A rental firm hires crop sprayers to farms and vineyards where mains power for charging is rare. It needs a petrol-electric hybrid spraying multirotor: an engine-driven generator feeds electric rotors, with a small battery across the supply. Hirers change weekly, so the craft is dropped hard, hosed down, filled carelessly and carried on rough tracks. One person must unfold it without tools, and it must not start with an arm left loose. One button must make engine and rotors dead. The exhaust must not throw sparks into dry stubble. The firm's mechanic must be able to change an arm without opening the electronics.

This is a premium product: a lost spraying day hurts more than the price. The maker is a small machining and sheet-metal workshop. It cannot pay back hardened moulding tools at this volume, and two fitters assemble by hand.

| Need | Target or limit |
|---|---|
| Volume | 80 a year |
| Liquid carried | 22 kg |
| Spray rate | at least 4 L/min |
| Petrol carried | at least 3 L |
| Empty mass | 30.5 kg |
| Supply (the firm's chargers suit it) | 58 V, 7.7 kW continuous |
| Full thrust, for seconds | 1.6 times loaded weight |
| Engine stops with a full load | 1.5 min of powered flight |
| Packed, to fit the firm's trailer bay | 950 long x 900 wide x 800 mm high |
| Span over turning blades | 3.0 m each way |
| Standing, full or empty, at any stage of unfolding | 10 degree slope |
| Hard landing, full | 2.5 g |
| Air temperature | up to 40 °C |

# The design

## Sixty kilograms in the air

The liquid is 22 kg and 3.5 L of petrol is 2.6 kg. I doubt that engine, cooling and a rental-grade frame will meet 30.5 kg, so I size for 60 kg at take-off. Hover then asks 60 x 9.81 / 4 = 147 N from each of four rotors. I design the arms for 268 N, which is 1.8 times that. A 2.5 g landing puts 60 x 9.81 x 2.5 / 4 = 368 N on each of four legs.

## Four large rotors

Six rotors would survive a motor failure better. Inside 3.0 m, in a hexagon square to the craft with 0.1 m between tips, they can be about 0.93 m across: 4.1 m2 of disc. Four of 1.25 m give 4.9 m2. Hover power rises with the root of that ratio, so, with fans and pumps, six would need nearly 8 kW where four need 7.3, and the supply gives 7.7. Four it is, on a 1,966 mm diagonal, which leaves 105 mm between the closest tips.

A rotor hovers at 7.5 N m and 1,850 rpm, or 1.45 kW at the shaft. The bought outrunner is rated at 9 N m and peaks at 15. At 60 rpm/V it would run 3,480 rpm unloaded on 58 V, above the 1,850 x √1.8 = 2,500 that 268 N needs, so it drives directly. Two 6002 bearings carry its shaft.

The engine is a bought 150 cc water-cooled twin with a starter-generator on its crank. 12 N m at 7,000 rpm is 8.8 kW, of which 7.7 reaches the bus. Two 7-cell packs in series start it and carry the peaks. They hold 2 x 25.9 V x 5.5 Ah = 285 Wh, or 2.3 minutes of loaded hover.

## Arms that pass each other

From fold pin to rotor an arm is 635 mm, and the hinges stand 435 mm above the floor, so arms that fold straight down would hit the ground. Folding flat, two arms share each flank because the pins are only 528 mm apart fore and aft. Each propeller parks 147 mm wide (70 between bolts plus a 77 chord). A folded arm lies at least 248 mm from the middle (the pin at 218 plus its offset of 30), so side by side the craft would be 2 x (248 + 1.5 x 147) = 937 mm wide, over the limit.

So the fold pins lean 10 degrees along the arm. Folding lifts a tail motor by 635 x sin 10 x cos 10 x (1 - cos 130.5) = 179 mm, less 4 mm for the pin's offset, and lowers a nose motor by about 180 mm. The arms stack, and the blades lie back along them. Nose arms must unfold first and fold last. Printed rests with rubber bumpers hold the tubes.

## A hinge that must not be left half shut

Full thrust bends the hinge with 268 N x 0.635 m = 170 N m. Two composite bushes some 30 mm apart take about 5.6 kN each. The cheeks react 170 / 0.047 = 3.6 kN, 8.3 mm from the bush. That is 30 N m in a 10 mm pin with a 5 mm bore (92 mm3), about 330 MPa, so the pin is hardened 420 stainless. Bracket and socket are milled from 7075.

A threaded collar would be simpler, but its tightness depends on the hirer and wear leaves it loose. I use an over-centre lever that pushes a rod through four disc springs, set to 250 N. It passes centre by 11.5 degrees and lands on the socket, where a printed catch drops in behind it. The springs keep the joint tight through 0.5 mm of wear. A sensor sees the lever at home and reports through its speed controller to the flight controller. In the model each sensor still holds only its own rotor, so the engine and the other three could start with an arm loose. The flight controller must therefore start neither engine nor rotors until all four levers are home.

The arm is a bought 50 x 47 mm carbon tube. At the socket's mouth it carries 268 x 0.51 = 137 N m on 2,690 mm3, or 51 MPa.

## Two decks and a ring of tubes

Two 2 mm aluminium decks sandwich the hinge stubs, rails and cross members, 40 mm apart. At a stub's first bolts the moment is 268 x 0.737 = 198 N m, which makes 4.7 kN in each deck. If a strip as wide as the stub carries it all past three holes, that is 4,700 / 60 = 78 MPa, against 276 at yield in 6061-T6. Fatigue at the holes' edges is still to be worked out. Sleeves in the box tubes let the bolts clamp solid metal.

The landing hoops are 25 x 1.5 mm tube, bent soft to a 75 mm radius and then aged. At the leg socket 368 N acts 182 mm to the side: 67 N m on 614 mm3, or 109 MPa.

## Liquid low, petrol always at the outlet

A spray tank wholly above the deck, on the same footprint, would be some 280 mm high and would raise the heaviest load. Instead a well hangs through the decks, 362 mm deep, and narrows to a sump. Foam saddles carry the tank, and its feet only hold it down, in slots that let the plastic grow.

The fuel tank's floor falls along a keel to a sump 48 mm deep at the front, so the outlet stays covered in forward flight. Engine and petrol sit behind the liquid and packs, to balance them.

Both tanks are rotomoulded polyethylene with 3 mm walls. The moulds are cheap, but ask for generous radii and cannot form accurate threads. Necks, collar and outlet bosses are therefore machined and spin-welded on.

## Heat beside plastic

Two 390 x 120 mm radiators lie between the legs. A 120 mm fan placed directly on a core would blow only a third of it, so each fan stands on 40 mm posts over a printed hood that feeds the whole 332 x 116 mm. I estimate 174 W/K for the pair: 9 kW then needs 52 K, and coolant reaches 92 °C in 40 °C air. The silencers have spark screens, blow outboard and wear 5 mm of foil-faced felt.

## What the workshop makes

Flat parts are laser-cut, which needs no tooling. Hinges, leg sockets and motor mounts are milled. Awkward light parts (rests, hoods, catches, cover) are printed in PA12. Motors, blades, arm tubes, generator set, pumps, radiators and packs are bought.

## Leads, hoses and the order of work

Each arm has two power leads and a signal lead through 22 mm ways in the hinge. They end in one 20 mm keyed plug at the speed controller, so an arm changes with the electronics bay shut. Foam gaskets and rubber grommets close that bay. Spray hose is clipped under the frame and beside the arms.

Brackets, power board, tubes and harness go on the open bottom deck, then the top deck closes it. Landing gear, engine, avionics, tanks and cover follow. Arms are built aside and pinned on, tail before nose. The packs go on last, from below.

## Check against the brief

| Target | Verdict |
|---|---|
| 80 a year | no hardened mould needed; the hours of workshop and fitters are still to be added up |
| 22 kg of liquid | missed with plain water: the tank holds an estimated 21.4 L brimful; its roof must rise until 22 L fit with air above, and still clear the folded arms |
| 4 L/min | pump rated 5; to be tested at the nozzles |
| 3 L petrol | met: about 3.65 L estimated |
| 30.5 kg empty | missed: about 35 kg estimated; bought units alone exceed 20 kg. To save 4.5 kg, our own parts would have to lose 30% or more: can you accept 35 kg? |
| 58 V, 7.7 kW | the generator is rated at exactly that, with nothing over for 40 °C air; to be tested hot, and a larger engine chosen if it falls short |
| 1.6 times weight | arms sized for 1.8; thrust to be tested |
| 1.5 min on packs | 2.3 min when fully charged; to be tested |
| Packed size | met: about 850 x 795 x 715 mm, inside 950 x 900 x 800 |
| 3.0 m span | met: 2.66 m |
| 10 degree slope | about 13 at worst, with only the nose arms out; to be tested |
| 2.5 g landing | legs 109 MPa, or 218 if one skid takes it all, against 276 at yield; whole craft to be drop-tested |
| 40 °C air | coolant 92 °C estimated; to be tested |
| Tool-free unfolding, loose-arm lockout | unfolding met: 40 to 60 N frees an arm and a hand's 25 N shuts its latch; lockout open until the flight controller checks all four levers, then to be tested with each arm loose in turn |
| One stop button | open: the main button cuts the engine and both packs only while its leads are whole, so the four-contact one below must replace it |
| Sparks, hosing down | screens and seals fitted; to be tested |
| Careless filling, rough tracks | not shown: a way for spilt petrol clear of the hot engine has to be worked out, and the folded craft tried on a track |
| Arm change with electronics shut | met: the leads part at a 20 mm plug, which passes the 22 mm ways |
| Cost | not costed |

Several weak spots must go. Loaded hover leaves only 0.4 kW for climbing and charging, and air at 40 °C, 5% thinner than at 25 °C, could take all of it. The craft must get lighter or its rotors larger. The engine's 12 V supply gives 37 W in a closed bay, where a 40 W converter may reach its temperature limit on a hot day. It must give way to one of 60 W, to be tested at 40 °C in the shut bay. The arm feeds have no fuses. A short in a folding lead could start a fire, so each feed needs one at the power board, rated to pass full thrust, because a blown fuse drops the craft. The board must be laid out anew to hold the four. A broken stop lead stops nothing, and is only found before take-off. One button with four contacts must therefore replace the present two, with a watched lead from each contact: two to the engine controller and one to each pack, each pair on separate routes. Either pack, once open, breaks the series. The button's place beside the folded blades and the routes of its leads are still to be worked out. Nothing on the craft keeps parked rotors from turning on the road, so four red hook-and-loop straps, 20 x 600 mm, must go with it. Before an arm folds, one is put round its tube and folded blades, clear of the rest: some 450 mm round. The blades cannot open until it is off. The spray strainer hangs 51 mm above the ground, so the craft needs a clear pad. For stubble a guard or longer legs must be drawn.

The model that follows does not yet have the arm fuses, the four-contact button with its leads, the four-lever lockout, the 60 W converter, the rotor straps, the way for spilt petrol, the strainer's guard or longer legs, or the taller tank. No craft should go to a hirer until the fuses, the twin stop leads and the way for spilt petrol are in, and they, the lockout and the converter have been tested. The taller tank holds back only the promise of 22 kg.

design.py (build123d, millimetres) builds the pieces and their assembly, and ends with product, the parts list, where each made piece names the folder of its shop programs. Its other words: bodies: what moves as one, the first standing still; joins: how the copies of a body hold; joints: a tree, each at 0 in the pose drawn; stops: copies that meet at the end of a range; loops: pins that close a linkage; cables: drawn only; order: each copy with the way it comes from, and how far; show: about six seconds of the product at work; bends: pressed aside as the other moves; carries: the load of its use; yearly: how many are made in a year; spec: the ratings, loads, sizes and flows of such a product; drives: what moves each axis; tools: tool points with their payload; balances: it walks, flies, swims or balances. Part 1 of 5:

FILE: design.py
"""Petrol-electric hybrid spraying quadcopter, folded for transport. +y is the tail."""

import functools
import math
from collections import namedtuple

from build123d import *


# ---------------------------------------------------------------- skeleton
HINGE_Z = 435  # plane of the arms in flight
SPLAY = 41  # of each arm, from the cross axis
LEAN = 10  # of the fold pins along the arm, so that the folded arms stack
TAIL, NOSE, LEFT, RIGHT = 1, -1, -1, 1
CORNERS = [(LEFT, TAIL), (RIGHT, TAIL), (LEFT, NOSE), (RIGHT, NOSE)]
PIN_AT = {TAIL: (218, 266), NOSE: (237, -262)}
PIN_OFFSET = 30  # from the arm's axis toward the side that it folds to
ARM = 635  # fold pin to rotor axis
FOLD = {TAIL: 130.5, NOSE: 133.5}
HUB_PARKED = {TAIL: 89, NOSE: 76}  # clamp bar to arm
BLADE_PARKED = {TAIL: (90, 91.5), NOSE: (87, 95)}  # inner and outer blade to clamp bar
BLADE_OVERSWING = 103.5  # past its flying position, until it meets a hub screw

# ---------------------------------------------------------------- frame
FRAME_H, DECK_T = 40, 2
FRAME_LOW, FRAME_TOP = HINGE_Z - FRAME_H / 2, HINGE_Z + FRAME_H / 2
BELLY_Z, DECK_Z = FRAME_LOW - DECK_T, FRAME_TOP + DECK_T

# ---------------------------------------------------------------- fold hinge and toggle latch
# At full thrust an arm bends its hinge with 170 N m: 5.6 kN on each bush, which bears 11.2, and 330 MPa in the hardened pin.
PIN_D, LEVER_PIN_D, TRUNNION_D = 10, 6, 10
PIN_PLAY, PIN_HEAD_T, PIN_TIP, PIN_END_PLAY = 0.02, 1.5, 2, 0.1  # the pins slide in on barrier paste and strain no cheek: a head above, a circlip below
Circlip = namedtuple("Circlip", "d t groove slot lug back hole gap")  # DIN 471
FOLD_CLIP, LEVER_CLIP = Circlip(PIN_D, 1, 9.6, 1.1, 3.3, 1.8, 1.5, 2.4), Circlip(LEVER_PIN_D, 0.7, 5.7, 0.8, 2.7, 1.3, 1.2, 1.5)
BORE_LEAD = 0.8  # chamfer at the tube's seats
BUSH_D, BUSH_L, BUSH_FLANGE_D, BUSH_FLANGE_T = 12, 9, 18, 1  # flanged composite bush 10 x 12 x 9
CHEEK_IN, CHEEK_OUT, CHEEK_END, FORK_FLOOR = 20.1, 27, 34, -12
STUB_Y, STUB_W, STUB_END = 11, 46, -140
STUB_BOLTS = [(x, STUB_Y + y) for x in (-102, -132) for y in (-17.5, 17.5)]
STUB_POCKET = (-95, -26, 17, 43)  # takes the wires' slack: from, to, half height, depth
STUB_WINDOW = (-126, -108)  # lightens the stub between its bolts
STUB_DOWELS, DOWEL_D, DOWEL_L = [(x, STUB_Y) for x, _ in STUB_BOLTS[::2]], 5, 10  # spring pins set each bracket on the bottom deck
CABLE_BORE, WAY_Y, WAY_Z = 22, 6, -2.5  # the wires' way runs in one line through fork and tongue
DISH_D, DISH_DEPTH = 26, 4  # its two mouths are flared, so that the stop faces close clear of the wires
TONGUE_HALF, TONGUE_SIDES = 19, (-13, 21)
COLLAR_BACK, COLLAR_TOP_R, BARREL_FROM, BARREL_TO, BARREL_D = 54, 16, 65, 125, 55
EAR_HALF, ROD_SLOT = 12, 7
LEVER_PIVOT, EAR_PIN = (24, -24), (36.5, -31)
LEVER_REACH, LEVER_HALF, LEVER_CHEEK, LEVER_BRIDGE, LEVER_GRIP = 88, 19.9, 7, 101, 7
ROD_L, ROD_TIP = 90, 4  # threaded rod M5, and how far it passes the ear's trunnion
PIVOT_BUSH, TRUNNION_BUSH = (LEVER_PIN_D, 8, 6), (TRUNNION_D, 12, 7)  # dry plain bushes: bore, outside, length
Disc = namedtuple("Disc", "d bore t free")
LATCH_DISC, LATCH_DISCS, DISC_STACK = Disc(15, 5.2, 0.7, 1.1), 4, 4.1  # the lever pushes the rod through this stack, which is set to 250 N
# The tongue meets its stop with the lever 18 degrees short of centre, where it stands well off the arm. A hand's 25 N takes it over centre (760 N in the rod)
# and onto the collar (580 N), where its catch drops in. The stack keeps the hinge tight through 0.5 of wear
PAST_CENTRE, HOME_SQUEEZE, TOGGLE_THROW = 11.5, 0.5, math.dist(LEVER_PIVOT, EAR_PIN)
ROD_SPAN = math.sqrt(LEVER_REACH**2 + TOGGLE_THROW**2 - 2 * LEVER_REACH * TOGGLE_THROW * math.cos(math.radians(PAST_CENTRE))) + HOME_SQUEEZE
LEVER_HOME = math.degrees(math.atan2(EAR_PIN[1] - LEVER_PIVOT[1], EAR_PIN[0] - LEVER_PIVOT[0])) + PAST_CENTRE

# ---------------------------------------------------------------- arm and rotor
TUBE_D, TUBE_WALL, TUBE_PLAY = 50, 1.5, 0.1
RIVET_HOLE, RIVET_GRIP = 4.1, 4  # blind rivets 4 x 8 hold every round tube in its socket
MOUNT_REAR, MOUNT_SEAT, MOUNT_BAY, MOUNT_FRONT = -130, -70, -66, 46
MOUNT_TOP = BARREL_D / 2
MOUNT_UNDER = -MOUNT_TOP * math.tan(math.radians(22.5))  # level with the corners of its octagonal socket
MOTOR_D, MOTOR_BASE, BELL_TOP, HUB_Z = 116, 39, 72, 76
MOTOR_SCREWS = [(x, y) for x in (-16, 16) for y in (-16, 16)]
HUB_T, HUB_PILOT, HUB_SCREW_PITCH = 5, 16, 26
HUB_SCREWS = [(x * HUB_SCREW_PITCH / 2, y * HUB_SCREW_PITCH / 2) for x in (-1, 1) for y in (-1, 1)]
BLADE_PITCH, ROOT_T, ROOT_R, WASHER_T, WASHER_D, SLEEVE_D = 70, 11, 15, 1, 24, 10
BLADE_DISC, SPRING_GAP = Disc(20, 10.2, 0.5, 1.15), 0.7  # 250 N on the nylon washers brake each blade with 0.9 N m, 0.2 short of flat
BLADE_Z = HUB_Z + HUB_T + SPRING_GAP + WASHER_T + ROOT_T / 2
BAR_Z, BAR_T = BLADE_Z + ROOT_T / 2 + WASHER_T, 8
# radius from the bolt, chord, thickness, pitch angle, leading edge ahead of the bolt's line, rise
BLADE_ROWS = [(16, 29, 10.5, 0, 14.5, 0), (30, 35, 10.5, 4, 17, 0), (48, 52, 10, 11, 25, 0.5), (70, 69, 9, 17, 35, 1.5), (105, 77, 8, 18, 38, 2), (160, 77, 7, 16, 37, 2),
              (240, 73, 6, 13, 35, 2), (330, 66, 5, 11, 32, 2), (415, 57, 4, 9, 27, 2), (500, 47, 3, 8, 23, 2), (580, 38, 2.5, 7, 19, 2)]
WINGLET = (590, 35, 1.6, 7, 16, 8)
TIE_HOLE_AT = 46

# ---------------------------------------------------------------- tanks
FOOT_H, DIMPLE_D, DIMPLE_DEPTH = 8, 10.2, 1.5  # spin-welded feet, each centred in a moulded dimple
TANK_Z = DECK_Z + FOOT_H
TANK_WALL, TANK_R, TANK_PARTING = 3, 8, 12
BODY_HALF = 168
SPRAY_FEET = [(side * 151, y) for y in (-150, -15) for side in (LEFT, RIGHT)]
SUMP_FEET = [(x, y) for x in (-36, 36) for y in (-160, -78)]  # carry the pump
FUEL_FEET = [(side * x, y) for x, y in ((151, 62), (108, 300)) for side in (LEFT, RIGHT)]
SPIGOT_WALL, SPIGOT_PLAY, OUTLET_D = 2, 0.1, 18  # necks and bosses enter their openings before they are spin-welded
FUEL_FRONT, FUEL_SLAB, FUEL_DECK = 27, 24, 42
HAUNCH_FROM, HAUNCH_PROUD = 280, 1.5  # the flanks step out beside the tail hinges
# The floor falls forward along a keel into a deep sump, which stays full when the craft flies nose down, brakes or banks
FUEL_KEEL, KEEL_END, FUEL_SUMP, FUEL_SUMP_HALF, FUEL_SUMP_REAR = 20, 186, 48, 58, 78
FLOOR_RIBS, FLOOR_RIB_Y, FLOOR_RIB_R, FLOOR_RIB_H = (-48, 48), (188, 380), 24, 5
LID_AT, LID_D, LID_GRIP, LID_GRIP_ANGLE = (37, 172), 126, (164, 52, 36), -25
FILLER_AT, FUEL_CAP_D, FUEL_CAP_SKIRT = (0, 73), 54, 70
VENT_AT, VENT_CAP_D, VENT_CAP_SKIRT, VENT_LAND = (77, 78), 42, 52, 3  # on a land that runs out to the front edge
SPRAY_REAR, SPRAY_TOP, SPRAY_RIDGE, SPRAY_DRAFT = 24, 141, 150, 1.5
SPRAY_PLAN = [(36, -24, 10), (53, SPRAY_REAR, 10), (BODY_HALF, SPRAY_REAR, 14), (BODY_HALF, -193, 16), (133, -231, 16), (85, -231, 16), (62, -245, 16)]
WELL_HALF, WELL_REAR, WELL_FRONT, WELL_DEPTH, SUMP_DEPTH = 116, -35, -206, 330, 362
NECK_TILT, SLOPE_AT = 28, (120, -100, 127)
NECK_BOSS_D, NECK_BOSS_H, NECK_BOSS_OFF = 108, 2, 3  # the neck stands on a boss that reaches up into the ridge
WELL_FLUTE_X, WELL_FLUTE_HALF, WELL_FLUTE_DEPTH = 45, 28, 18  # stiffen the well's rear wall
WELL_CHAMFER = 46  # leaves a way for the wires beside the nose hinges
SPRAY_CAP_D, SPRAY_CAP_H = 119, 26
GASKET_T, GASKET_SET = 2, 1.7  # free and squeezed
Neck = namedtuple("Neck", "thread pitch bore flange height grip")  # grip: length of the thread
SPRAY_NECK, FUEL_NECK, VENT_NECK = Neck(108, 3, 74, 86, 50, 20), Neck(42, 2, 32, 56, 24, 16), Neck(30, 2, 20, 42, 20, 12)
COLLAR_H, COLLAR_D, COLLAR_BORE, COLLAR_LIP, LID_TWIST = 8, 120, 106, 94, 20  # twist lock
COLLAR_SPIGOT, SEAL_BORE, SEAL_DEPTH = 110, 90, 11

# ---------------------------------------------------------------- avionics cover
COVER_HALF, COVER_REAR, COVER_LENGTH, COVER_FULLNESS = 172, -215, 178, 5
COVER_CROWN, COVER_SIDE_ROLL, COVER_FRONT_ROLL, COVER_WALL = 58, 56, 118, 1.8
COVER_LAND, COVER_LAND_TOP = 2.6, 7  # its wall where it presses the gaskets of the seam and the bulkheads
COVER_SEAM = [(66, -251), (87, -237), (134, -237), (155, -219), (180, -219)]
ANTENNA_AT, POD_TOP, ANTENNA_D, ANTENNA_H = (150, -252), 66, 28, 62


# ================================================================ drawing aids
CUT, KEEP = Mode.SUBTRACT, Mode.INTERSECT
UP, DOWN, AFT = (0, 0, 1), (0, 0, -1), (0, 1, 0)
SIDE = Plane(origin=(0, 0, 0), x_dir=(1, 0, 0), z_dir=(0, -1, 0))  # sketch in x and z; depth runs along -y
PITCH = {2: 0.4, 3: 0.5, 4: 0.7, 5: 0.8, 6: 1, 8: 1.25, 10: 1.5, 12: 1.75, 16: 2}
CLEAR = {3: 3.4, 4: 4.5, 5: 5.5, 6: 6.6}
Bore = namedtuple("Bore", "at along d depth kind", defaults=["through"])  # kind: through, reamed, tapped, blind tapped


def sin(degrees):
    return math.sin(math.radians(degrees))


def cos(degrees):
    return math.cos(math.radians(degrees))


def tan(degrees):
    return math.tan(math.radians(degrees))


def point(place, *local):
    return tuple((place * Pos(*local)).position)


def heading(place, *local):
    return tuple(Vector(point(place, *local)) - place.position)


def facing(at, z_dir):
    return Location(Plane(origin=at, z_dir=z_dir))


def both_sides(half):
    """The corners of a right half, then those of its mirror image."""
    return half + [(-x, *rest) for x, *rest in reversed(half)]


def outline(corners, plane=Plane.XY):
    """A face from corners (u, v), or (u, v, radius) where they are rounded."""
    spots = [Vector(c[0], c[1]) for c in corners]
    ends, edges = [], []
    for k, corner in enumerate(corners):
        p, a, b = spots[k], (spots[k - 1] - spots[k]).normalized(), (spots[(k + 1) % len(spots)] - spots[k]).normalized()
        if len(corner) > 2 and corner[2]:
            half = math.acos(a.dot(b)) / 2
            back, crown = corner[2] / math.tan(half), corner[2] * (1 / math.sin(half) - 1)
            ends.append((p + a * back, p + (a + b).normalized() * crown, p + b * back))
        else:
            ends.append((p, None, p))
    for (start, middle, end), following in zip(ends, ends[1:] + ends[:1]):
        if middle is not None:
            edges.append(Edge.make_three_point_arc(start, middle, end))
        if (following[0] - end).length > 1e-6:
            edges.append(Edge.make_line(end, following[0]))
    return plane * Face(Wire(edges))


def inset(corners, by):
    """The same outline (counter-clockwise) moved inward; its radii follow."""
    moved = []
    for k, (x, y, *radius) in enumerate(corners):
        a = (Vector(x, y) - Vector(*corners[k - 1][:2])).normalized()
        b = (Vector(*corners[(k + 1) % len(corners)][:2]) - Vector(x, y)).normalized()
        shift = Vector(-a.Y - b.Y, a.X + b.X) * (by / (1 + a.dot(b)))
        moved.append((x + shift.X, y + shift.Y, *[r - math.copysign(1, a.cross(b).Z) * by for r in radius]))
    return moved


def oblong(x0, x1, y0, y1, r=0):
    return [(x0, y0, r), (x1, y0, r), (x1, y1, r), (x0, y1, r)]


def prism(corners, start, end, plane=Plane.XY, mode=Mode.ADD):
    extrude(outline(corners, plane.offset(start)), amount=end - start, dir=plane.z_dir, mode=mode)


def block(x0, x1, y0, y1, z0, z1, r=0, mode=Mode.ADD):
    prism(oblong(x0, x1, y0, y1, r), z0, z1, mode=mode)


def round_bar(at, along, d, length, mode=Mode.ADD):
    add(Solid.make_cylinder(d / 2, length, Plane(origin=at, z_dir=along)), mode=mode)


def turned(profile, at=(0, 0, 0), along=UP, mode=Mode.ADD):
    """Revolves corners (radius, height) about a line."""
    revolve(facing(at, along) * outline(profile, Plane.XZ), Axis(at, along), mode=mode)


def hexagon(across, start, end, at=(0, 0), mode=Mode.ADD):
    r = across / 2 / cos(30)
    prism([(at[0] + r * cos(a), at[1] + r * sin(a)) for a in range(0, 360, 60)], start, end, mode=mode)


def hose_port(at, along, d=8, length=14):
    """A port with the union nut that clamps its hose."""
    r = d / 2
    turned([(r - 1.5, 0), (r + 0.5, 0), (r + 0.5, length - 8), (r + 2, length - 8), (r + 2, length - 1), (r + 1, length), (r - 1.5, length)], at, along)


def disc_spring(disc):
    """As it stands free on its outer rim."""
    r, bore, rise = disc.d / 2, disc.bore / 2, disc.free - disc.t
    with BuildPart() as spring:
        turned([(r, 0), (r, disc.t), (bore, disc.free), (bore, rise)])
    return spring.part


def hole_lead(d):
    """The chamfer at a reamed hole."""
    return 1 if d >= BUSH_D else 0.4


def drill(bores):
    """Cuts a table of holes. A blind thread ends in three pitches of tap drill and its point."""
    tools = []
    for at, along, d, depth, kind in bores:
        if kind == "blind tapped":
            core, deep = (d - PITCH[d]) / 2, depth + 3 * PITCH[d]
            section = outline([(0, 0), (d / 2, 0), (d / 2, depth), (core, depth), (core, deep), (0, deep + core * tan(31))], Plane.XZ)
            tools.append(facing(at, along) * Solid.revolve(section, 360, Axis.Z))
        elif kind == "reamed":
            section = outline([(0, 0), (d / 2 + hole_lead(d), 0), (d / 2, hole_lead(d)), (d / 2, depth), (0, depth)], Plane.XZ)
            tools.append(facing(at, along) * Solid.revolve(section, 360, Axis.Z))
        else:
            tools.append(Solid.make_cylinder(d / 2, depth, Plane(origin=at, z_dir=along)))
    add(tools, mode=CUT)


def mirrored(shape, about=Plane.XZ):
    with BuildPart() as other_hand:
        add(shape.mirror(about))
    return other_hand.part


# ================================================================ where the links stand
def root_frame(side, end):
    """An arm in flight: x along it from the fold pin's station, z up."""
    out = Vector(side * cos(SPLAY), end * sin(SPLAY), 0)
    to_pin = Vector(side * sin(SPLAY), -end * cos(SPLAY), 0)
    return Location(Plane(Vector(side * PIN_AT[end][0], PIN_AT[end][1], HINGE_Z) - to_pin * PIN_OFFSET, out, UP))


def upturn(end):
    """A nose hinge is the tail hinge of its side, upside down."""
    return Rot(0 if end == TAIL else 180, 0, 0)


def knuckle_frame(side, end):
    return root_frame(side, end) * upturn(end) * Rot(0, LEAN, 0)


def tongue_frame(side, end):
    return knuckle_frame(side, end) * Pos(0, -side * PIN_OFFSET) * Rot(0, 0, -side * FOLD[end]) * Pos(0, side * PIN_OFFSET)


def arm_frame(side, end):
    return tongue_frame(side, end) * Rot(0, -LEAN, 0) * upturn(end)


def motor_frame(side, end):
    return arm_frame(side, end) * Pos(ARM, 0, 0)


def hub_frame(side, end):
    """x points at the inner blade's bolt."""
    return motor_frame(side, end) * Rot(0, 0, -side * end * (180 - HUB_PARKED[end]))


def blade_frame(side, end, outer):
    """x runs from the bolt to the tip."""
    swing = -side * end * (180 - BLADE_PARKED[end][outer] if outer else BLADE_PARKED[end][outer])
    return hub_frame(side, end) * Pos(BLADE_PITCH * (0.5 - outer), 0, BLADE_Z) * Rot(0, 0, swing)


def latch_frames(side, end):
    """The lever (x toward its trunnion) and the rod (x from the ear toward the lever) of a folded arm."""
    pin, pivot = Vector(0, PIN_OFFSET), Vector(*LEVER_PIVOT)
    ear = pin + (Vector(*EAR_PIN) - pin).rotate(Axis.Z, FOLD[end])
    gap = ear - pivot
    lever = math.degrees(math.atan2(gap.Y, gap.X) - math.acos((LEVER_REACH**2 + gap.length**2 - ROD_SPAN**2) / (2 * LEVER_REACH * gap.length)))
    span = pivot + Vector(cos(lever), sin(lever)) * LEVER_REACH - ear
    hand = knuckle_frame(side, end) * Rot(0 if side == LEFT else 180, 0, 0)
    return hand * Pos(pivot) * Rot(0, 0, lever), hand * Pos(ear) * Rot(0, 0, math.degrees(math.atan2(span.Y, span.X)))


# ================================================================ fuel tank: the tail moulding
def facets(corners, wall):
    """A faceted swelling whose edges are all rounded; the corners lie one edge radius under the skin."""
    with BuildPart() as swelling:
        ConvexPolyhedron(corners)
        offset(amount=TANK_R - wall, kind=Kind.ARC)
    return swelling.part


def dimples(feet, z, wall):
    r, deep = DIMPLE_D / 2 + wall * tan(22.5), DIMPLE_DEPTH + wall
    for x, y in feet:
        turned([(0, 0), (r + deep, 0), (r, deep, wall), (0, deep)], (x, y, z), mode=CUT)


def opening(n):
    return n.bore + 2 * SPIGOT_WALL


FUEL_OPENINGS = [((*LID_AT, FUEL_DECK), COLLAR_SPIGOT), ((*FILLER_AT, FUEL_DECK), opening(FUEL_NECK)), ((*VENT_AT, FUEL_DECK + VENT_LAND), opening(VENT_NECK))]
FUEL_OUTLET = Bore((0, 54, -FUEL_SUMP), UP, OUTLET_D, TANK_WALL + 1)


@functools.cache
def fuel_body(wall=0):
    side, front, low, slab, deck = BODY_HALF - TANK_R, FUEL_FRONT + TANK_R, TANK_R + 1, FUEL_SLAB - TANK_R, FUEL_DECK - TANK_R
    plan = both_sides([(side, front), (side, 289), (151, 322), (112, 350)])
    horn = [(side - 2, 150, low), (side - 2, 288, low), (149, 322, low), (107, 355, low), (84, 342, low), (62, 268, low), (100, 215, low), (130, 150, low),
            (side - 2, 150, slab + 4), (side - 2, 288, slab + 4), (149, 322, slab + 6), (107, 355, slab + 10), (128, 246, 66), (114, 251, 69), (141, 160, deck)]
    with BuildPart() as body:
        add(facets([(x, y, z) for x, y in plan for z in (TANK_R, slab)], wall))
        add(facets([(x, y, z) for x, y, z in [(-140, front + 1, low + 1), (side - 1, front + 1, low + 1), (side - 1, 268, low + 1), (-140, 268, low + 1),
                                              (-140, front + 1, deck - 7), (90, front + 1, deck - 7), (side - 1, front + 1, slab + 2), (side - 1, 200, slab + 2), (110, 268, slab - 2), (-110, 268, slab - 2),
                                              (-120, front + 6, deck), (93, front + 6, deck), (140, 160, deck), (110, 233, deck), (-110, 233, deck)]], wall))
        add(facets(horn, wall))
        add(facets([(-x, y, z) for x, y, z in horn], wall))
        add(facets([(3 - side, front + 2, low + 2), (-52, front + 2, low + 2), (-52, 168, low + 2), (-100, 240, low + 2), (3 - side, 240, low + 2),
                    (3 - side, front + 2, slab + 8), (3 - side, 200, slab + 6), (-151, front + 3, deck + 4), (-143, 150, deck + 12), (-127, 243, 65), (-113, 247, 68),
                    (-73, 168, deck + 15), (-72, front + 3, deck + 11)], wall))
        haunch = [(x, y, z) for x, y in ((side + HAUNCH_PROUD, HAUNCH_FROM + TANK_R / 2), (side + 1, 300), (155.5, 318), (148, 327), (128, 300)) for z in (low + 1, slab + 3)]
        add([facets([(way * x, y, z) for x, y, z in haunch], wall) for way in (LEFT, RIGHT)])
        (x, y), r = VENT_AT, VENT_NECK.flange / 2 + 1
        land = [(x + r * cos(a), y + r * sin(a), deck + VENT_LAND) for a in range(-15, 196, 30)] + [(x + dx, front + 3, deck + VENT_LAND) for dx in (-12, 12)]
        add(facets(land + [(x + dx, v, slab) for dx in (-12, 12) for v in (front + 1.5, y + 12)], wall))
        keel = [(100, front + 2.5, low), (100, 130, low), (50, KEEL_END, low), (12, front + 10, TANK_R - FUEL_KEEL), (12, FUEL_SUMP_REAR, TANK_R - FUEL_KEEL)]
        add(facets(both_sides(keel), wall))
        sump = [(FUEL_SUMP_HALF, y, low + 1.5) for y in (front + 1.5, FUEL_SUMP_REAR)] + [(FUEL_SUMP_HALF - 8, y, TANK_R + 6 - FUEL_SUMP) for y in (front + 4, FUEL_SUMP_REAR - 5)]
        add(facets(both_sides(sump + [(18, y, TANK_R - FUEL_SUMP) for y in (front + 4, FUEL_SUMP_REAR - 5)]), wall))
        r, length = FLOOR_RIB_R + wall, FLOOR_RIB_Y[1] - FLOOR_RIB_Y[0]
        for x in FLOOR_RIBS:
            turned([(0, -r), (r, -r, r), (r, length + r, r), (0, length + r)], (x, FLOOR_RIB_Y[0], FLOOR_RIB_H - FLOOR_RIB_R), AFT, CUT)
        dimples(FUEL_FEET, 0, wall)
    return body.part


def make_fuel_tank():
    with BuildPart() as tank:
        add(fuel_body())
        add(fuel_body(TANK_WALL), mode=CUT)
        drill([Bore(at, DOWN, d, TANK_WALL + 1) for at, d in FUEL_OPENINGS] + [FUEL_OUTLET])
    return tank.part


# ================================================================ spray tank
NECK = Pos(SLOPE_AT) * Rot(0, NECK_TILT, 0) * Pos(0, 0, NECK_BOSS_H)
NECK_AT = point(NECK, 0, 0, 0)
WELL_FLANK = [(WELL_HALF - WELL_CHAMFER, WELL_FRONT, 24), (WELL_HALF, WELL_FRONT + WELL_CHAMFER + 4, 24), (WELL_HALF, WELL_REAR, 24)]
WELL_PLAN = both_sides(WELL_FLANK + [(WELL_FLUTE_X + way * WELL_FLUTE_HALF, WELL_REAR - WELL_FLUTE_DEPTH * (not way), 20) for way in (1, 0, -1)])


@functools.cache
def spray_body(wall=0):
    plan = inset(both_sides(SPRAY_PLAN)[::-1], wall)
    ridge_x = SLOPE_AT[0] - (SPRAY_RIDGE - SLOPE_AT[2]) / tan(NECK_TILT)
    roof = [(-200, -20), (200, -20), (200, SLOPE_AT[2] - (200 - SLOPE_AT[0]) * tan(NECK_TILT)), (ridge_x, SPRAY_RIDGE, 14), (66, SPRAY_RIDGE, 14), (52, SPRAY_TOP, 14), (-200, SPRAY_TOP)]
    with BuildPart() as shoulder:
        extrude(outline(plan, Plane.XY.offset(TANK_PARTING)), amount=SPRAY_RIDGE, taper=SPRAY_DRAFT)
        prism(inset(roof, wall), -40, 260, SIDE, KEEP)
        roof_faces = [f for f in shoulder.faces() if f.normal_at().Z > 0.5]
        rim = [e for e in shoulder.edges() if sum(e in f.edges() for f in roof_faces) == 1]
        fillet(rim, TANK_R - wall)
        prism(plan, wall, TANK_PARTING)
        fillet(shoulder.edges().group_by(Axis.Z)[0], TANK_R - wall)
    well_plan = inset(WELL_PLAN, wall)
    with BuildPart() as well:
        extrude(outline(well_plan), amount=SUMP_DEPTH - wall, dir=DOWN, taper=1)
        funnel = [(-60, -SUMP_DEPTH, 30), (60, -SUMP_DEPTH, 30), (140, 15 - WELL_DEPTH), (140, 20), (-140, 20), (-140, 15 - WELL_DEPTH)]
        prism(inset(funnel, wall), -20, 230, SIDE, KEEP)
        fillet([e for e in well.edges() if e.bounding_box().max.Z < -1], 12 - wall)
        prism(well_plan, 0, TANK_PARTING)
        if wall:  # the wall runs evenly round the corner
            loft([outline(well_plan, Plane.XY.offset(wall / 2)), outline(inset(WELL_PLAN, wall / 2), Plane.XY.offset(wall))], ruled=True)
    with BuildPart() as boss:
        crown = NECK * Pos(-NECK_BOSS_OFF, 0, -wall)
        for place, across in ((Pos(-6, 0, -24) * crown, NECK_BOSS_D + 14), (crown, NECK_BOSS_D)):
            with BuildSketch(place):
                Circle(across / 2 - wall)
        loft(ruled=True)
        fillet(boss.faces().sort_by(Axis(NECK_AT, heading(NECK, *UP)))[-1].edges(), TANK_R - wall)
    with BuildPart() as body:
        add([shoulder.part, well.part, boss.part])
        dimples(SPRAY_FEET, 0, wall)
        dimples(SUMP_FEET, -SUMP_DEPTH, wall)
    return body.part


SPRAY_OUTLET = Bore((0, -115, -SUMP_DEPTH), UP, OUTLET_D, TANK_WALL + 1)


def make_spray_tank():
    with BuildPart() as tank:
        add(spray_body())
        add(spray_body(TANK_WALL), mode=CUT)
        drill([Bore(NECK_AT, heading(NECK, *DOWN), opening(SPRAY_NECK), TANK_WALL + 1), SPRAY_OUTLET])
    return tank.part


# ================================================================ avionics cover; z = 0 at the frame's top
def cover_section(z, half, length):
    """A full superellipse round the nose, closed behind the seam."""
    quarter = []
    for k in range(13):
        a = 7.5 * k
        r = (cos(a) ** COVER_FULLNESS + sin(a) ** COVER_FULLNESS) ** (-1 / COVER_FULLNESS)
        quarter.append((half * r * cos(a), COVER_REAR - length * r * sin(a), z))
    front = quarter + [(-x, y, z) for x, y, _ in quarter[-2::-1]]
    return Wire([Edge.make_spline(front, [(0, -1, 0), (0, 1, 0)], parameters=list(range(len(front)))), Edge.make_line(front[-1], front[0])])


def cover_dome(wall):
    rows = [((COVER_CROWN - wall) * sin(a), COVER_HALF - COVER_SIDE_ROLL + (COVER_SIDE_ROLL - wall) * cos(a), COVER_LENGTH - COVER_FRONT_ROLL + (COVER_FRONT_ROLL - wall) * cos(a)) for a in range(0, 81, 10)]
    skirt = Solid.extrude(Face(cover_section(*rows[0])), (0, 0, -FRAME_H - wall))
    return Solid.make_loft([cover_section(*row) for row in rows]).fuse(skirt)


def cover_spine(x, reach, rise):
    """The cover's side profile at x, raised or sunk."""
    y = COVER_REAR - COVER_LENGTH + COVER_FRONT_ROLL
    arc = Edge.make_ellipse(COVER_FRONT_ROLL + reach, COVER_CROWN + rise, Plane((x, y, 0), (0, -1, 0), (-1, 0, 0)), 0, 90)
    corners = [(x, y, COVER_CROWN + rise), (x, COVER_REAR, COVER_CROWN + rise), (x, COVER_REAR, 0), (x, y - COVER_FRONT_ROLL - reach, 0)]
    return Wire([arc, *(Edge.make_line(a, b) for a, b in zip(corners, corners[1:]))])


def cover_body(wall):
    seam = inset(both_sides(COVER_SEAM + [(180, -420)])[::-1], wall)
    with BuildPart() as body:
        add(cover_dome(wall))
        add(Solid.make_loft([cover_spine(x, reach - wall, rise - wall) for x, reach, rise in ((-92, -9, -4), (-64, -1.5, 9), (64, -1.5, 9), (92, -9, -4))], ruled=True))
        for side in (LEFT, RIGHT):  # antenna pods
            x, y = side * ANTENNA_AT[0], ANTENNA_AT[1]
            foot = inset([(x, y - 46, 9), (x + 24, y, 26), (x, y + 42, 9), (x - 27, y, 26)], wall)
            top = inset([(x, y - 25, 12), (x + 21, y, 16), (x, y + 25, 12), (x - 21, y, 16)], wall)
            if side == LEFT:
                foot = [(2 * x - u, v, r) for u, v, r in foot[:1] + foot[:0:-1]]
            loft([outline(foot, Plane.XY.offset(22)), outline(top, Plane.XY.offset(POD_TOP - wall))], ruled=True)
        if not wall:
            for x in (-55, 55):  # two ribs that die into the plateau
                add(Solid.make_loft([cover_spine(x + dx, reach, rise) for dx, reach, rise in ((-7, -28, 8), (-2, -13, 13.5), (2, -13, 13.5), (7, -28, 8))], ruled=True))
        horseshoe = oblong(-41, 41, -339, COVER_REAR + 40, 40.9)
        loft([outline(inset(horseshoe, wall), Plane.XY.offset(52)), outline(inset(horseshoe, wall + 7), Plane.XY.offset(72 - wall))], ruled=True)
        prism(seam, -FRAME_H - 5, 90, mode=KEEP)
    return body.part


COVER_BOSSES = [(side * x, y) for x, y in ((157, -296), (92, -379)) for side in (LEFT, RIGHT)]
# The cover closes the power bay on closed-cell foam gaskets, which its bosses let it squeeze by a third
SEAL_T, SEAL_SET, SKIRT_END = 3, 2, -272
EYE_Z, HEADLAMP_X, HEADLAMP_D, COVER_FRONT = -19, 42, 20, COVER_REAR - COVER_LENGTH  # camera and lamps


def make_avionics_cover():
    with BuildPart() as cover:
        add(cover_body(0))
        add(cover_body(COVER_WALL), mode=CUT)
        for side in (LEFT, RIGHT):
            block(side * (COVER_HALF - COVER_LAND), side * (COVER_HALF - 1), BULKHEAD_TIP - 1, SKIRT_END, -FRAME_H, COVER_LAND_TOP)
        outer, inner = (seam_edge(by) + [(COVER_HALF - by, COVER_SEAM[-1][1] - by), (COVER_HALF - by, SKIRT_END)] for by in (1, COVER_LAND))
        prism(both_sides(outer + inner[::-1]), DECK_T, COVER_LAND_TOP)
        block(-180, 180, SKIRT_END, -200, -FRAME_H, DECK_T + SEAL_SET, mode=CUT)  # clears the deck and the hinge stubs
        block(-180, 180, -400, -200, -FRAME_H - 1, SEAL_SET - FRAME_H, mode=CUT)
        for x, y in COVER_BOSSES:
            flank = abs(x) > 100
            block(x - 6 - 7.5 * (flank and x < 0), x + 6 + 7.5 * (flank and x > 0), y - 6 - 5.2 * (not flank), y + 6, SEAL_SET - FRAME_H, 10 - FRAME_H, 1)
            round_bar((x, y, -FRAME_H), UP, 9, SEAL_SET)
        for x in (-HEADLAMP_X, HEADLAMP_X):
            round_bar((x, COVER_FRONT + 1, EYE_Z), (0, 1, 0), HEADLAMP_D + 5, 8)
        drill([Bore((x, y, -FRAME_H), UP, 5, 10) for x, y in COVER_BOSSES] + [Bore((side * ANTENNA_AT[0], ANTENNA_AT[1], POD_TOP), DOWN, 12.4, 4) for side in (LEFT, RIGHT)]
              + [Bore((x, COVER_FRONT - 1, EYE_Z), (0, 1, 0), HEADLAMP_D + 0.3, 12) for x in (-HEADLAMP_X, 0, HEADLAMP_X)])
    return cover.part


def make_antenna():
    r = ANTENNA_D / 2
    return lathe_piece([(0, -10), (6, -10), (6, 0), (r + 1, 0), (r + 1, 8), (r, 10), (r - 0.5, ANTENNA_H, 2), (0, ANTENNA_H)])


def make_camera_window():
    return lathe_piece(oblong(0, HEADLAMP_D / 2, -2, 0))


def make_headlamp():
    r = HEADLAMP_D / 2
    return lathe_piece([(0, 0), (r - 2, 0), (r - 2, 0.8), (r, 0.8), (r, -12), (4, -12), (4, -15), (0, -15)])


# ================================================================ blades
def aerofoil(radius, chord, thick, pitch, ahead, rise):
    """A cambered section across the blade; the leading edge is at +y."""
    def spot(u, face):
        half = thick * 1.3 * math.sqrt(u) * (1 - u) + 0.35 * u
        s, t = ahead - u * chord, face * half + 0.14 * chord * u * (1 - u) * min(pitch / 10, 1)
        return (radius, s * cos(pitch) - t * sin(pitch), rise + s * sin(pitch) + t * cos(pitch))
    stations = (1, 0.8, 0.6, 0.4, 0.2, 0.08, 0.02)
    loop = [spot(u, 1) for u in stations] + [spot(0, 0)] + [spot(u, -1) for u in reversed(stations)]
    return Wire([Edge.make_spline(loop, parameters=list(range(len(loop)))), Edge.make_line(loop[-1], loop[0])])


@functools.cache
def make_ccw_blade():
    with BuildPart() as blade:
        add(Solid.make_loft([aerofoil(*row) for row in BLADE_ROWS]))
        add(Solid.make_loft([aerofoil(*BLADE_ROWS[-1]), aerofoil(*WINGLET)], ruled=True))
        prism([(-ROOT_R, -ROOT_R, ROOT_R), (19, -ROOT_R, 3), (19, ROOT_R, 3), (-ROOT_R, ROOT_R, ROOT_R)], -ROOT_T / 2, ROOT_T / 2)
        drill([Bore((0, 0, ROOT_T), DOWN, SLEEVE_D + 0.1, 2 * ROOT_T), Bore((TIE_HOLE_AT, 0, ROOT_T), DOWN, 4, 2 * ROOT_T)])
    return blade.part


def make_cw_blade():
    return mirrored(make_ccw_blade())


# ================================================================ necks, caps and lid; a neck's z = 0 is the tank's skin, a cap's its open end
def lathe_piece(profile):
    with BuildPart() as piece:
        turned(profile)
    return piece.part


def spigot(bore, across):
    r = (across - SPIGOT_PLAY) / 2
    return [(bore / 2, -TANK_WALL), (r, -TANK_WALL), (r, 0)]


def neck_profile(n):
    r, root = n.thread / 2, n.thread / 2 - n.pitch
    return [*spigot(n.bore, opening(n)), (n.flange / 2, 0), (n.flange / 2, 3), (root, 3), (root, n.height - n.grip - n.pitch), (r, n.height - n.grip),
            (r, n.height - 1), (r - 1, n.height), (n.bore / 2, n.height)]


def spray_neck_profile(n=SPRAY_NECK):
    r, flare = n.thread / 2, n.height - n.grip
    return [*spigot(n.bore, opening(n)), (n.flange / 2, 0), (n.flange / 2, flare - 15), (r, flare), (r, n.height - 1), (r - 1, n.height), (r - 6, n.height), (r - 6, flare + 1), (n.bore / 2, flare - 14)]


def make_fuel_neck():
    return lathe_piece(neck_profile(FUEL_NECK))


def make_vent_neck():
    return lathe_piece(neck_profile(VENT_NECK))


def make_spray_neck():
    return lathe_piece(spray_neck_profile())


def cap_depth(n):
    return n.grip + GASKET_SET - 1


def cap_relief(n):
    return 2 * n.pitch


def cap_inside(n):
    """Thread, then a relief that holds the gasket."""
    r, depth = n.thread / 2, cap_depth(n)
    return [(0, depth), (r + 0.5, depth), (r + 0.5, depth - cap_relief(n)), (r, depth - cap_relief(n)), (r, 0)]


FUEL_CAP_H, VENT_CAP_H = 26, 24
FUEL_CAP_OUTSIDE = [(FUEL_CAP_SKIRT / 2, 0), (FUEL_CAP_SKIRT / 2, 4), (FUEL_CAP_D / 2 + 2, 9), (FUEL_CAP_D / 2, FUEL_CAP_H - 1), (FUEL_CAP_D / 2 - 1, FUEL_CAP_H), (0, FUEL_CAP_H)]
FUEL_CAP_FLUTES = [Bore(((FUEL_CAP_D / 2 + 2.5) * cos(a), (FUEL_CAP_D / 2 + 2.5) * sin(a), FUEL_CAP_H), DOWN, 8, FUEL_CAP_H - 10) for a in range(18, 360, 36)]
VENT_CAP_OUTSIDE = [(VENT_CAP_SKIRT / 2, 0), (VENT_CAP_SKIRT / 2, 2), (VENT_CAP_D / 2 + 1, 6, 4), (VENT_CAP_D / 2, VENT_CAP_H, 4), (0, VENT_CAP_H)]
VALVE_THREAD, VALVE_STEM = 6, 4.5  # both tanks breathe freely through a roll-over valve under the cap's crown, and hold no pressure
BREATHER = Bore((0, VENT_CAP_D / 2 + 2, VENT_CAP_H - 4.5), (0, -1, 0), 2, VENT_CAP_D / 2 + 2)
SPRAY_CAP_OUTSIDE = [(SPRAY_CAP_D / 2, 0), (SPRAY_CAP_D / 2, SPRAY_CAP_H - 3), (SPRAY_CAP_D / 2 - 4, SPRAY_CAP_H)]
BUTTON_D, BUTTON_NECK, BUTTON_GROOVE, BUTTON_TOP = 30, 22, 2.2, SPRAY_CAP_H + 5  # the tether's eye is stretched over it
CAP_BUTTON = [(BUTTON_NECK / 2, SPRAY_CAP_H), (BUTTON_NECK / 2, SPRAY_CAP_H + BUTTON_GROOVE), (BUTTON_D / 2, SPRAY_CAP_H + BUTTON_GROOVE), (BUTTON_D / 2, BUTTON_TOP - 1), (BUTTON_D / 2 - 1, BUTTON_TOP), (0, BUTTON_TOP)]
CAP_PANEL_DEPTH, CAP_SCALLOP_R, SCALLOPS_FROM = 1.5, 40, 8
CAP_VENT = Bore((0, 0, BUTTON_TOP), DOWN, 2.5, BUTTON_TOP - cap_depth(SPRAY_NECK))  # lets in the pump's 5 L/min at 3 mbar


def valve_seat(n):
    return Bore((0, 0, cap_depth(n)), UP, VALVE_THREAD, VALVE_STEM + 0.5, "blind tapped")


def make_vent_valve():  # its stem points up from z = 0
    with BuildPart() as valve:
        turned([(1.5, VALVE_STEM), (VALVE_THREAD / 2, VALVE_STEM), (VALVE_THREAD / 2, 0), (5.5, 0), (5.5, -16, 2), (1.5, -16)])
        hexagon(12, -5, 0)
        round_bar((0, 0, 0), DOWN, 3, 5, CUT)
    return valve.part


def make_fuel_cap():
    with BuildPart() as cap:
        turned(FUEL_CAP_OUTSIDE + cap_inside(FUEL_NECK))
        drill(FUEL_CAP_FLUTES)
    return cap.part


def make_vent_cap():
    with BuildPart() as cap:
        turned(VENT_CAP_OUTSIDE + cap_inside(VENT_NECK))
        drill([valve_seat(VENT_NECK), BREATHER])
    return cap.part


def make_spray_cap():
    with BuildPart() as cap:
        turned(SPRAY_CAP_OUTSIDE + CAP_BUTTON + cap_inside(SPRAY_NECK))
        with BuildSketch(Plane.XY.offset(SPRAY_CAP_H)) as panels:  # three sunk panels leave three spokes
            Circle(48)
            Circle(20, mode=CUT)
            with PolarLocations(30, 3, start_angle=10):
                Rectangle(60, 20, mode=CUT)
            fillet(panels.vertices(), 3.5)
        extrude(amount=-CAP_PANEL_DEPTH, mode=CUT)
        with BuildSketch(Plane.XY.offset(SCALLOPS_FROM)):  # finger scallops
            with PolarLocations(SPRAY_CAP_D / 2 + CAP_SCALLOP_R - 1.8, 12):
                Circle(CAP_SCALLOP_R)
        extrude(amount=SPRAY_CAP_H, mode=CUT)
        drill([valve_seat(SPRAY_NECK), CAP_VENT])
    return cap.part


def gasket_land(n):
    return 7 if n is SPRAY_NECK else 6


def gasket(n):
    return lathe_piece(oblong(n.thread / 2 - gasket_land(n), n.thread / 2, 0, GASKET_T))


def make_fuel_gasket():
    return gasket(FUEL_NECK)


def make_vent_gasket():
    return gasket(VENT_NECK)


def make_spray_gasket():
    return gasket(SPRAY_NECK)


OUTLET_THREAD, OUTLET_GASKET = 12, (12.2, 20)


def make_outlet_gasket():
    return lathe_piece(oblong(OUTLET_GASKET[0] / 2, OUTLET_GASKET[1] / 2, 0, GASKET_T))


TETHER_T, TETHER_W, TETHER_REACH, TETHER_BEND, TETHER_LOW = 2, 15, 72, 10, 6
TETHER_EYE, TETHER_RING = (BUTTON_NECK + 0.4, BUTTON_D), (SPRAY_NECK.flange + 0.4, SPRAY_NECK.flange + 14)
TETHER_HIGH = SPRAY_NECK.height + GASKET_SET - cap_depth(SPRAY_NECK) + SPRAY_CAP_H + TETHER_T

def make_cap_tether():
    outer, inner = TETHER_BEND + TETHER_T, TETHER_BEND
    with BuildPart() as tether:
        prism([(0, TETHER_LOW), (TETHER_REACH, TETHER_LOW, outer), (TETHER_REACH, TETHER_HIGH, outer), (0, TETHER_HIGH), (0, TETHER_HIGH - TETHER_T),
               (TETHER_REACH - TETHER_T, TETHER_HIGH - TETHER_T, inner), (TETHER_REACH - TETHER_T, TETHER_LOW + TETHER_T, inner), (0, TETHER_LOW + TETHER_T)], -TETHER_W / 2, TETHER_W / 2, SIDE)
        for z, (hole, rim) in ((TETHER_LOW, TETHER_RING), (TETHER_HIGH - TETHER_T, TETHER_EYE)):
            round_bar((0, 0, z), UP, rim, TETHER_T)
            round_bar((0, 0, z), UP, hole, TETHER_T, CUT)
    return tether.part


LIP_T, LUG_W, LUG_ANGLES, LUG_FLOOR, LUG_PLAY = 3, 14, (60, 180, 300), 0.5, 0.4
LUG_R, LUG_LOW, LUG_HIGH = COLLAR_BORE / 2 - 0.3, LUG_FLOOR + LUG_PLAY, COLLAR_H - LIP_T - LUG_PLAY
GATE = oblong(40, COLLAR_BORE / 2 + 0.2, -LUG_W / 2 - 2, LUG_W / 2 + 2, 2.5)
PLUNGER_D, PLUNGER_L, PLUNGER_BALL, PLUNGER_STROKE, PLUNGER_Z = 4, 9, 2.5, 0.8, 2.9  # one clicks into a flute on each lug, 1 N m in all
FLUTE_D, FLUTE_DEPTH = 4, 0.5
PLUNGER_SEATS = [Bore((COLLAR_D / 2 * cos(a), COLLAR_D / 2 * sin(a), PLUNGER_Z), (-cos(a), -sin(a), 0), PLUNGER_D, (COLLAR_D - COLLAR_BORE) / 2 + 0.5, "tapped") for a in LUG_ANGLES]
STOP_R, STOP_D, STOP_L, STOP_SLOT, STOP_SLOT_DEPTH = 56.5, 4, 16, 4.4, 4  # a pin under the grip runs in the collar's slot, from locked to open
STOP_TIP = COLLAR_H - STOP_SLOT_DEPTH + 0.5
STOP_SEAT = Bore((STOP_R, 0, COLLAR_H), UP, STOP_D - 0.1, STOP_TIP + STOP_L - COLLAR_H, "blind")
COLLAR_OUTSIDE = [(SEAL_BORE / 2 + 3, -SEAL_DEPTH), (SEAL_BORE / 2 + 3, -TANK_WALL), *spigot(SEAL_BORE, COLLAR_SPIGOT)[1:], (COLLAR_D / 2, 0), (COLLAR_D / 2, COLLAR_H)]
SEAL_SEAT = [(SEAL_BORE / 2 + 1, LUG_FLOOR), (SEAL_BORE / 2, LUG_FLOOR - 2.5), (SEAL_BORE / 2, -SEAL_DEPTH)]


def make_lid_collar():
    ledge = COLLAR_H - LIP_T
    with BuildPart() as collar:
        turned(COLLAR_OUTSIDE + [(COLLAR_LIP / 2, COLLAR_H), (COLLAR_LIP / 2, ledge), (COLLAR_BORE / 2, ledge), (COLLAR_BORE / 2, LUG_FLOOR)] + SEAL_SEAT)
        for a in LUG_ANGLES:  # gates for the lid's lugs
            prism(GATE, ledge, COLLAR_H, Plane.XY.rotated((0, 0, a + LID_TWIST)), CUT)
        with BuildSketch(Plane.XY.offset(COLLAR_H)):
            SlotArc(Edge.make_circle(STOP_R, start_angle=0, end_angle=LID_TWIST), STOP_SLOT)
        extrude(amount=-STOP_SLOT_DEPTH, mode=CUT)
        drill(PLUNGER_SEATS)
    return collar.part


# Lid and collar are of one material and swell alike in petrol. The greased O-ring is squeezed 12% across the bore, and a hand's 45 N seats it
LID_SEAL, SEAL_ROOT, SEAL_GROOVE, LID_SEAL_Z, PLUG_PLAY = (82, 4), 83, 4.6, -6, 0.1
LID_RIM, LID_TOP, LID_BORE, GRIP_ROUND, GRIP_FLANGE = COLLAR_H + 3, COLLAR_H + 5, 74, 4, 3
LID_PLUG, LID_NECK = SEAL_BORE / 2 - PLUG_PLAY, COLLAR_LIP / 2 - LUG_PLAY
GRIP_HOLLOW, GRIP_ROOF = both_sides([(28, -23, 9), (38.5, 0, 30), (28, 23, 9)]), LID_GRIP[2] - 3
GRIP_END_HOLLOWS = [[(way * x, y, r) for x, y, r in ((61, -22.5, 5.5), (73, -22.5, 5.5), (79.5, 0, 40), (73, 22.5, 5.5), (61, 22.5, 5.5))] for way in (-1, 1)]  # open below


def make_service_lid():
    length, width, top = LID_GRIP
    root, above, below = SEAL_ROOT / 2, LID_SEAL_Z + SEAL_GROOVE / 2, LID_SEAL_Z - SEAL_GROOVE / 2
    grip = both_sides([(length / 2 - 7, -width / 2, 11), (length / 2 + 1, 0, 50), (length / 2 - 7, width / 2, 11)])
    with BuildPart() as lid:
        prism(grip, LID_RIM, top)
        fillet(lid.edges().group_by(Axis.Z)[-1], GRIP_ROUND)
        turned([(0, LID_RIM), (LID_D / 2, LID_RIM), (LID_D / 2, COLLAR_H), (LID_NECK, COLLAR_H), (LID_NECK, LUG_LOW), (LID_PLUG, LUG_LOW), (LID_PLUG, above), (root, above), (root, below),
                (LID_PLUG, below), (LID_PLUG, 1 - SEAL_DEPTH), (LID_PLUG - 0.5, -SEAL_DEPTH), (LID_BORE / 2, -SEAL_DEPTH), (LID_BORE / 2, COLLAR_H), (0, COLLAR_H)])
        with BuildSketch(Plane.XY.offset(LID_RIM)) as crown:
            Circle(COLLAR_D / 2)
            add(outline(inset(grip, -GRIP_FLANGE)))
            fillet([v for v in crown.vertices() if abs(math.hypot(v.X, v.Y) - COLLAR_D / 2) < 0.01], 9)
        extrude(amount=LID_TOP - LID_RIM)
        with BuildSketch(Plane.XY.offset(LUG_LOW)) as lugs:
            with PolarLocations(LID_NECK, len(LUG_ANGLES), LUG_ANGLES[0]):
                Rectangle(20, LUG_W)
            Circle(LUG_R, mode=KEEP)
            Circle(LID_NECK)
            fillet([v for v in lugs.vertices() if abs(math.hypot(v.X, v.Y) - LID_NECK) < 0.01 and abs(v.Y) > 0.1], 2.2)
            fillet([v for v in lugs.vertices() if abs(math.hypot(v.X, v.Y) - LUG_R) < 0.01], 2)
            with PolarLocations(LUG_R - FLUTE_DEPTH + FLUTE_D / 2, len(LUG_ANGLES), LUG_ANGLES[0]):
                Circle(FLUTE_D / 2, mode=CUT)
            Circle(LID_BORE / 2, mode=CUT)
        extrude(amount=LUG_HIGH - LUG_LOW)
        for hollow in (GRIP_HOLLOW, *GRIP_END_HOLLOWS):
            prism(hollow, COLLAR_H, GRIP_ROOF, mode=CUT)
        drill([STOP_SEAT])
    return lid.part


def make_ball_plunger():  # the face round its ball lies on z = 0
    r = PLUNGER_D / 2
    with BuildPart() as plunger:
        turned([(0, 0), (r - 0.3, 0), (r, -0.3), (r, 0.3 - PLUNGER_L), (r - 0.3, -PLUNGER_L), (0, -PLUNGER_L)])
        block(-r, r, -0.3, 0.3, -PLUNGER_L, 0.7 - PLUNGER_L, mode=CUT)
        with Locations((0, 0, PLUNGER_STROKE - PLUNGER_BALL / 2)):
            Sphere(PLUNGER_BALL / 2)
    return plunger.part


def make_stop_pin():
    r = STOP_D / 2
    return lathe_piece([(0, 0), (r - 0.4, 0), (r, 0.4), (r, STOP_L - 0.4), (r - 0.4, STOP_L), (0, STOP_L)])


PIP_R, PIP_L = DIMPLE_D / 2 + DIMPLE_DEPTH - SPIGOT_PLAY, DIMPLE_DEPTH - 0.2
FOOT_D, FOOT_BORE, INSERT_D, INSERT_HEAD = 18, 5.9, 6, 8  # an M4 insert goes in from the tank's side, so that its screw draws its head onto the foot
TANK_FOOT = [(INSERT_HEAD / 2 + 0.1, -PIP_L), (PIP_R - PIP_L, -PIP_L), (PIP_R, 0), (FOOT_D / 2, 0), (FOOT_D / 2, FOOT_H), (FOOT_BORE / 2, FOOT_H), (FOOT_BORE / 2, 0), (INSERT_HEAD / 2 + 0.1, 0)]
SLIDER_D, SLIDER_L, SLIDER_FLANGE, SLIDER_T = 6, DECK_T + 0.2, 11, 1  # the screw is tight on this sleeve, and the foot can still slide on the deck
FOOT_SLEEVE = [(CLEAR[4] / 2, 0), (SLIDER_D / 2, 0), (SLIDER_D / 2, SLIDER_L), (SLIDER_FLANGE / 2, SLIDER_L), (SLIDER_FLANGE / 2, SLIDER_L + SLIDER_T), (CLEAR[4] / 2, SLIDER_L + SLIDER_T)]


def make_tank_foot():
    return lathe_piece(TANK_FOOT)


def make_foot_insert():
    return lathe_piece([(2, -1), (INSERT_HEAD / 2, -1), (INSERT_HEAD / 2, 0), (INSERT_D / 2, 0), (INSERT_D / 2, FOOT_H), (2, FOOT_H)])


def make_foot_sleeve():
    return lathe_piece(FOOT_SLEEVE)


BOSS_H = 14
OUTLET_BOSS = [*spigot(OUTLET_THREAD, OUTLET_D), (15, 0), (15, 3), (11, 3), (11, BOSS_H), (OUTLET_THREAD / 2, BOSS_H)]  # tapped M12


def make_outlet_boss():
    return lathe_piece(OUTLET_BOSS)


# ================================================================ fold hinge, left hand: x out along the arm, +y the folding side, z along the pin
STUB = Rot(0, -LEAN, 0)  # the arm's axis, seen from the pin
STUB_SIDE = Plane(origin=(0, 0, 0), x_dir=heading(STUB, 1, 0, 0), z_dir=(0, -1, 0))
ALONG_ARM = Plane(origin=(0, 0, 0), x_dir=(0, 1, 0), z_dir=heading(STUB, 1, 0, 0))  # sketch across the arm
BRACKET_PINS = [Bore((0, PIN_OFFSET, CHEEK_OUT), DOWN, PIN_D, 2 * CHEEK_OUT, "reamed"), Bore((*LEVER_PIVOT, CHEEK_OUT), DOWN, LEVER_PIN_D, 2 * CHEEK_OUT, "reamed")]
BRACKET_HOLES = [Bore(point(STUB, x, y, FRAME_H / 2), heading(STUB, *DOWN), CLEAR[5], FRAME_H) for x, y in STUB_BOLTS]
BRACKET_HOLES += [Bore(point(STUB, x, y, way * FRAME_H / 2), heading(STUB, 0, 0, -way), DOWEL_D, DOWEL_L) for x, y in STUB_DOWELS for way in (1, -1)]
BRACKET_HOLES += [Bore(point(STUB, STUB_END, STUB_Y, 0), heading(STUB, 1, 0, 0), CABLE_BORE, STUB_POCKET[0] - STUB_END + 8),
                  Bore(point(STUB, FORK_FLOOR + 3, WAY_Y, WAY_Z), heading(STUB, -1, 0, 0), CABLE_BORE, FORK_FLOOR - STUB_POCKET[1] + 11)]
DISH_AT = (FORK_FLOOR, WAY_Y, FORK_FLOOR * tan(LEAN) + WAY_Z / cos(LEAN))


def dish(way):
    turned([(0, 0), (DISH_D / 2, 0), (DISH_D / 2 - DISH_DEPTH, DISH_DEPTH), (0, DISH_DEPTH)], DISH_AT, (way, 0, 0), CUT)


@functools.cache
def make_left_hinge_bracket():
    near, far, (bx, by) = STUB_Y - STUB_W / 2, STUB_Y + STUB_W / 2, LEVER_PIVOT
    stub = lambda x, z: point(STUB, x, 0, z)[::2]
    heel = (FRAME_H / 2 / cos(LEAN) - CHEEK_OUT) / tan(LEAN)  # where the stub's underside meets the cheek's
    with BuildPart() as bracket:
        prism([(STUB_END - 10, near), (-12, near, 12), (bx + 1, by - 12, 8.5), (CHEEK_END, by - 3, 4), (CHEEK_END, 31, 1), (10, 31, 6.5), (9, PIN_OFFSET + 10, 2.5),
               (-7, PIN_OFFSET + 10, 5), (-15, far, 8), (STUB_END - 10, far)], -60, CHEEK_OUT)
        prism([stub(STUB_END, FRAME_H / 2), stub(STUB_END, -FRAME_H / 2), (heel, -CHEEK_OUT), (CHEEK_END, -CHEEK_OUT), (CHEEK_END, CHEEK_OUT), (-22, CHEEK_OUT), (*stub(-27, FRAME_H / 2), 8.5)],
              -50, 50, SIDE, KEEP)
        block(FORK_FLOOR, CHEEK_END + 1, -50, 50, -CHEEK_IN, CHEEK_IN, mode=CUT)
        start, end, half, depth = STUB_POCKET
        for span in ((start, end), STUB_WINDOW):
            prism(oblong(*span, -half, half, 8.5), -near - depth, 1 - near, STUB_SIDE, CUT)
        dish(-1)
        drill(BRACKET_PINS + BRACKET_HOLES)
    return bracket.part


def make_right_hinge_bracket():
    return mirrored(make_left_hinge_bracket())


def rivet_holes(middle, half):
    """Both walls of a round socket, along z."""
    return [Bore(point(middle, 0, 0, way * half), heading(middle, 0, 0, -way), RIVET_HOLE, RIVET_GRIP + 1) for way in (1, -1)]


SOCKET_RIVET = BARREL_FROM + 16  # backs up the glue, at the end where the tube bends least
CATCH_BASE, CATCH_W, CATCH_T, CATCH_SCREWS = (36, COLLAR_BACK - 0.5, TONGUE_SIDES[0], -4), 11, 4, [(39.5, -8.5), (49.5, -8.5)]  # on the tongue
SENSOR_D, SENSOR_L, SENSOR_AT = 4, 22, (58.5, -BARREL_D / 2 - 0.6, 16.4)
CATCH_Z = LEVER_HALF + 0.3
CATCH_THREADS = [Bore((x, y, TONGUE_HALF), DOWN, 3, 7, "blind tapped") for x, y in CATCH_SCREWS]
SOCKET_PINS = [Bore((0, PIN_OFFSET, TONGUE_HALF), DOWN, BUSH_D, 2 * TONGUE_HALF, "reamed"), Bore((*EAR_PIN, EAR_HALF), DOWN, TRUNNION_BUSH[1], 2 * EAR_HALF, "reamed")]
SOCKET_HOLES = rivet_holes(STUB * Pos(SOCKET_RIVET, 0, 0), BARREL_D / 2) + [Bore((SENSOR_AT[0], -BARREL_D / 2, SENSOR_AT[2]), (0, 1, 0), SENSOR_D + 0.1, 32)]
SOCKET_HOLES += [Bore(point(STUB, BARREL_FROM, WAY_Y, WAY_Z), heading(STUB, -1, 0, 0), CABLE_BORE, BARREL_FROM - FORK_FLOOR + 4)]


def tube_seat(mouth, along, depth):
    r = (TUBE_D + TUBE_PLAY) / 2
    turned([(0, 0), (r + BORE_LEAD, 0), (r, BORE_LEAD), (r, depth), (0, depth)], mouth, along, CUT)
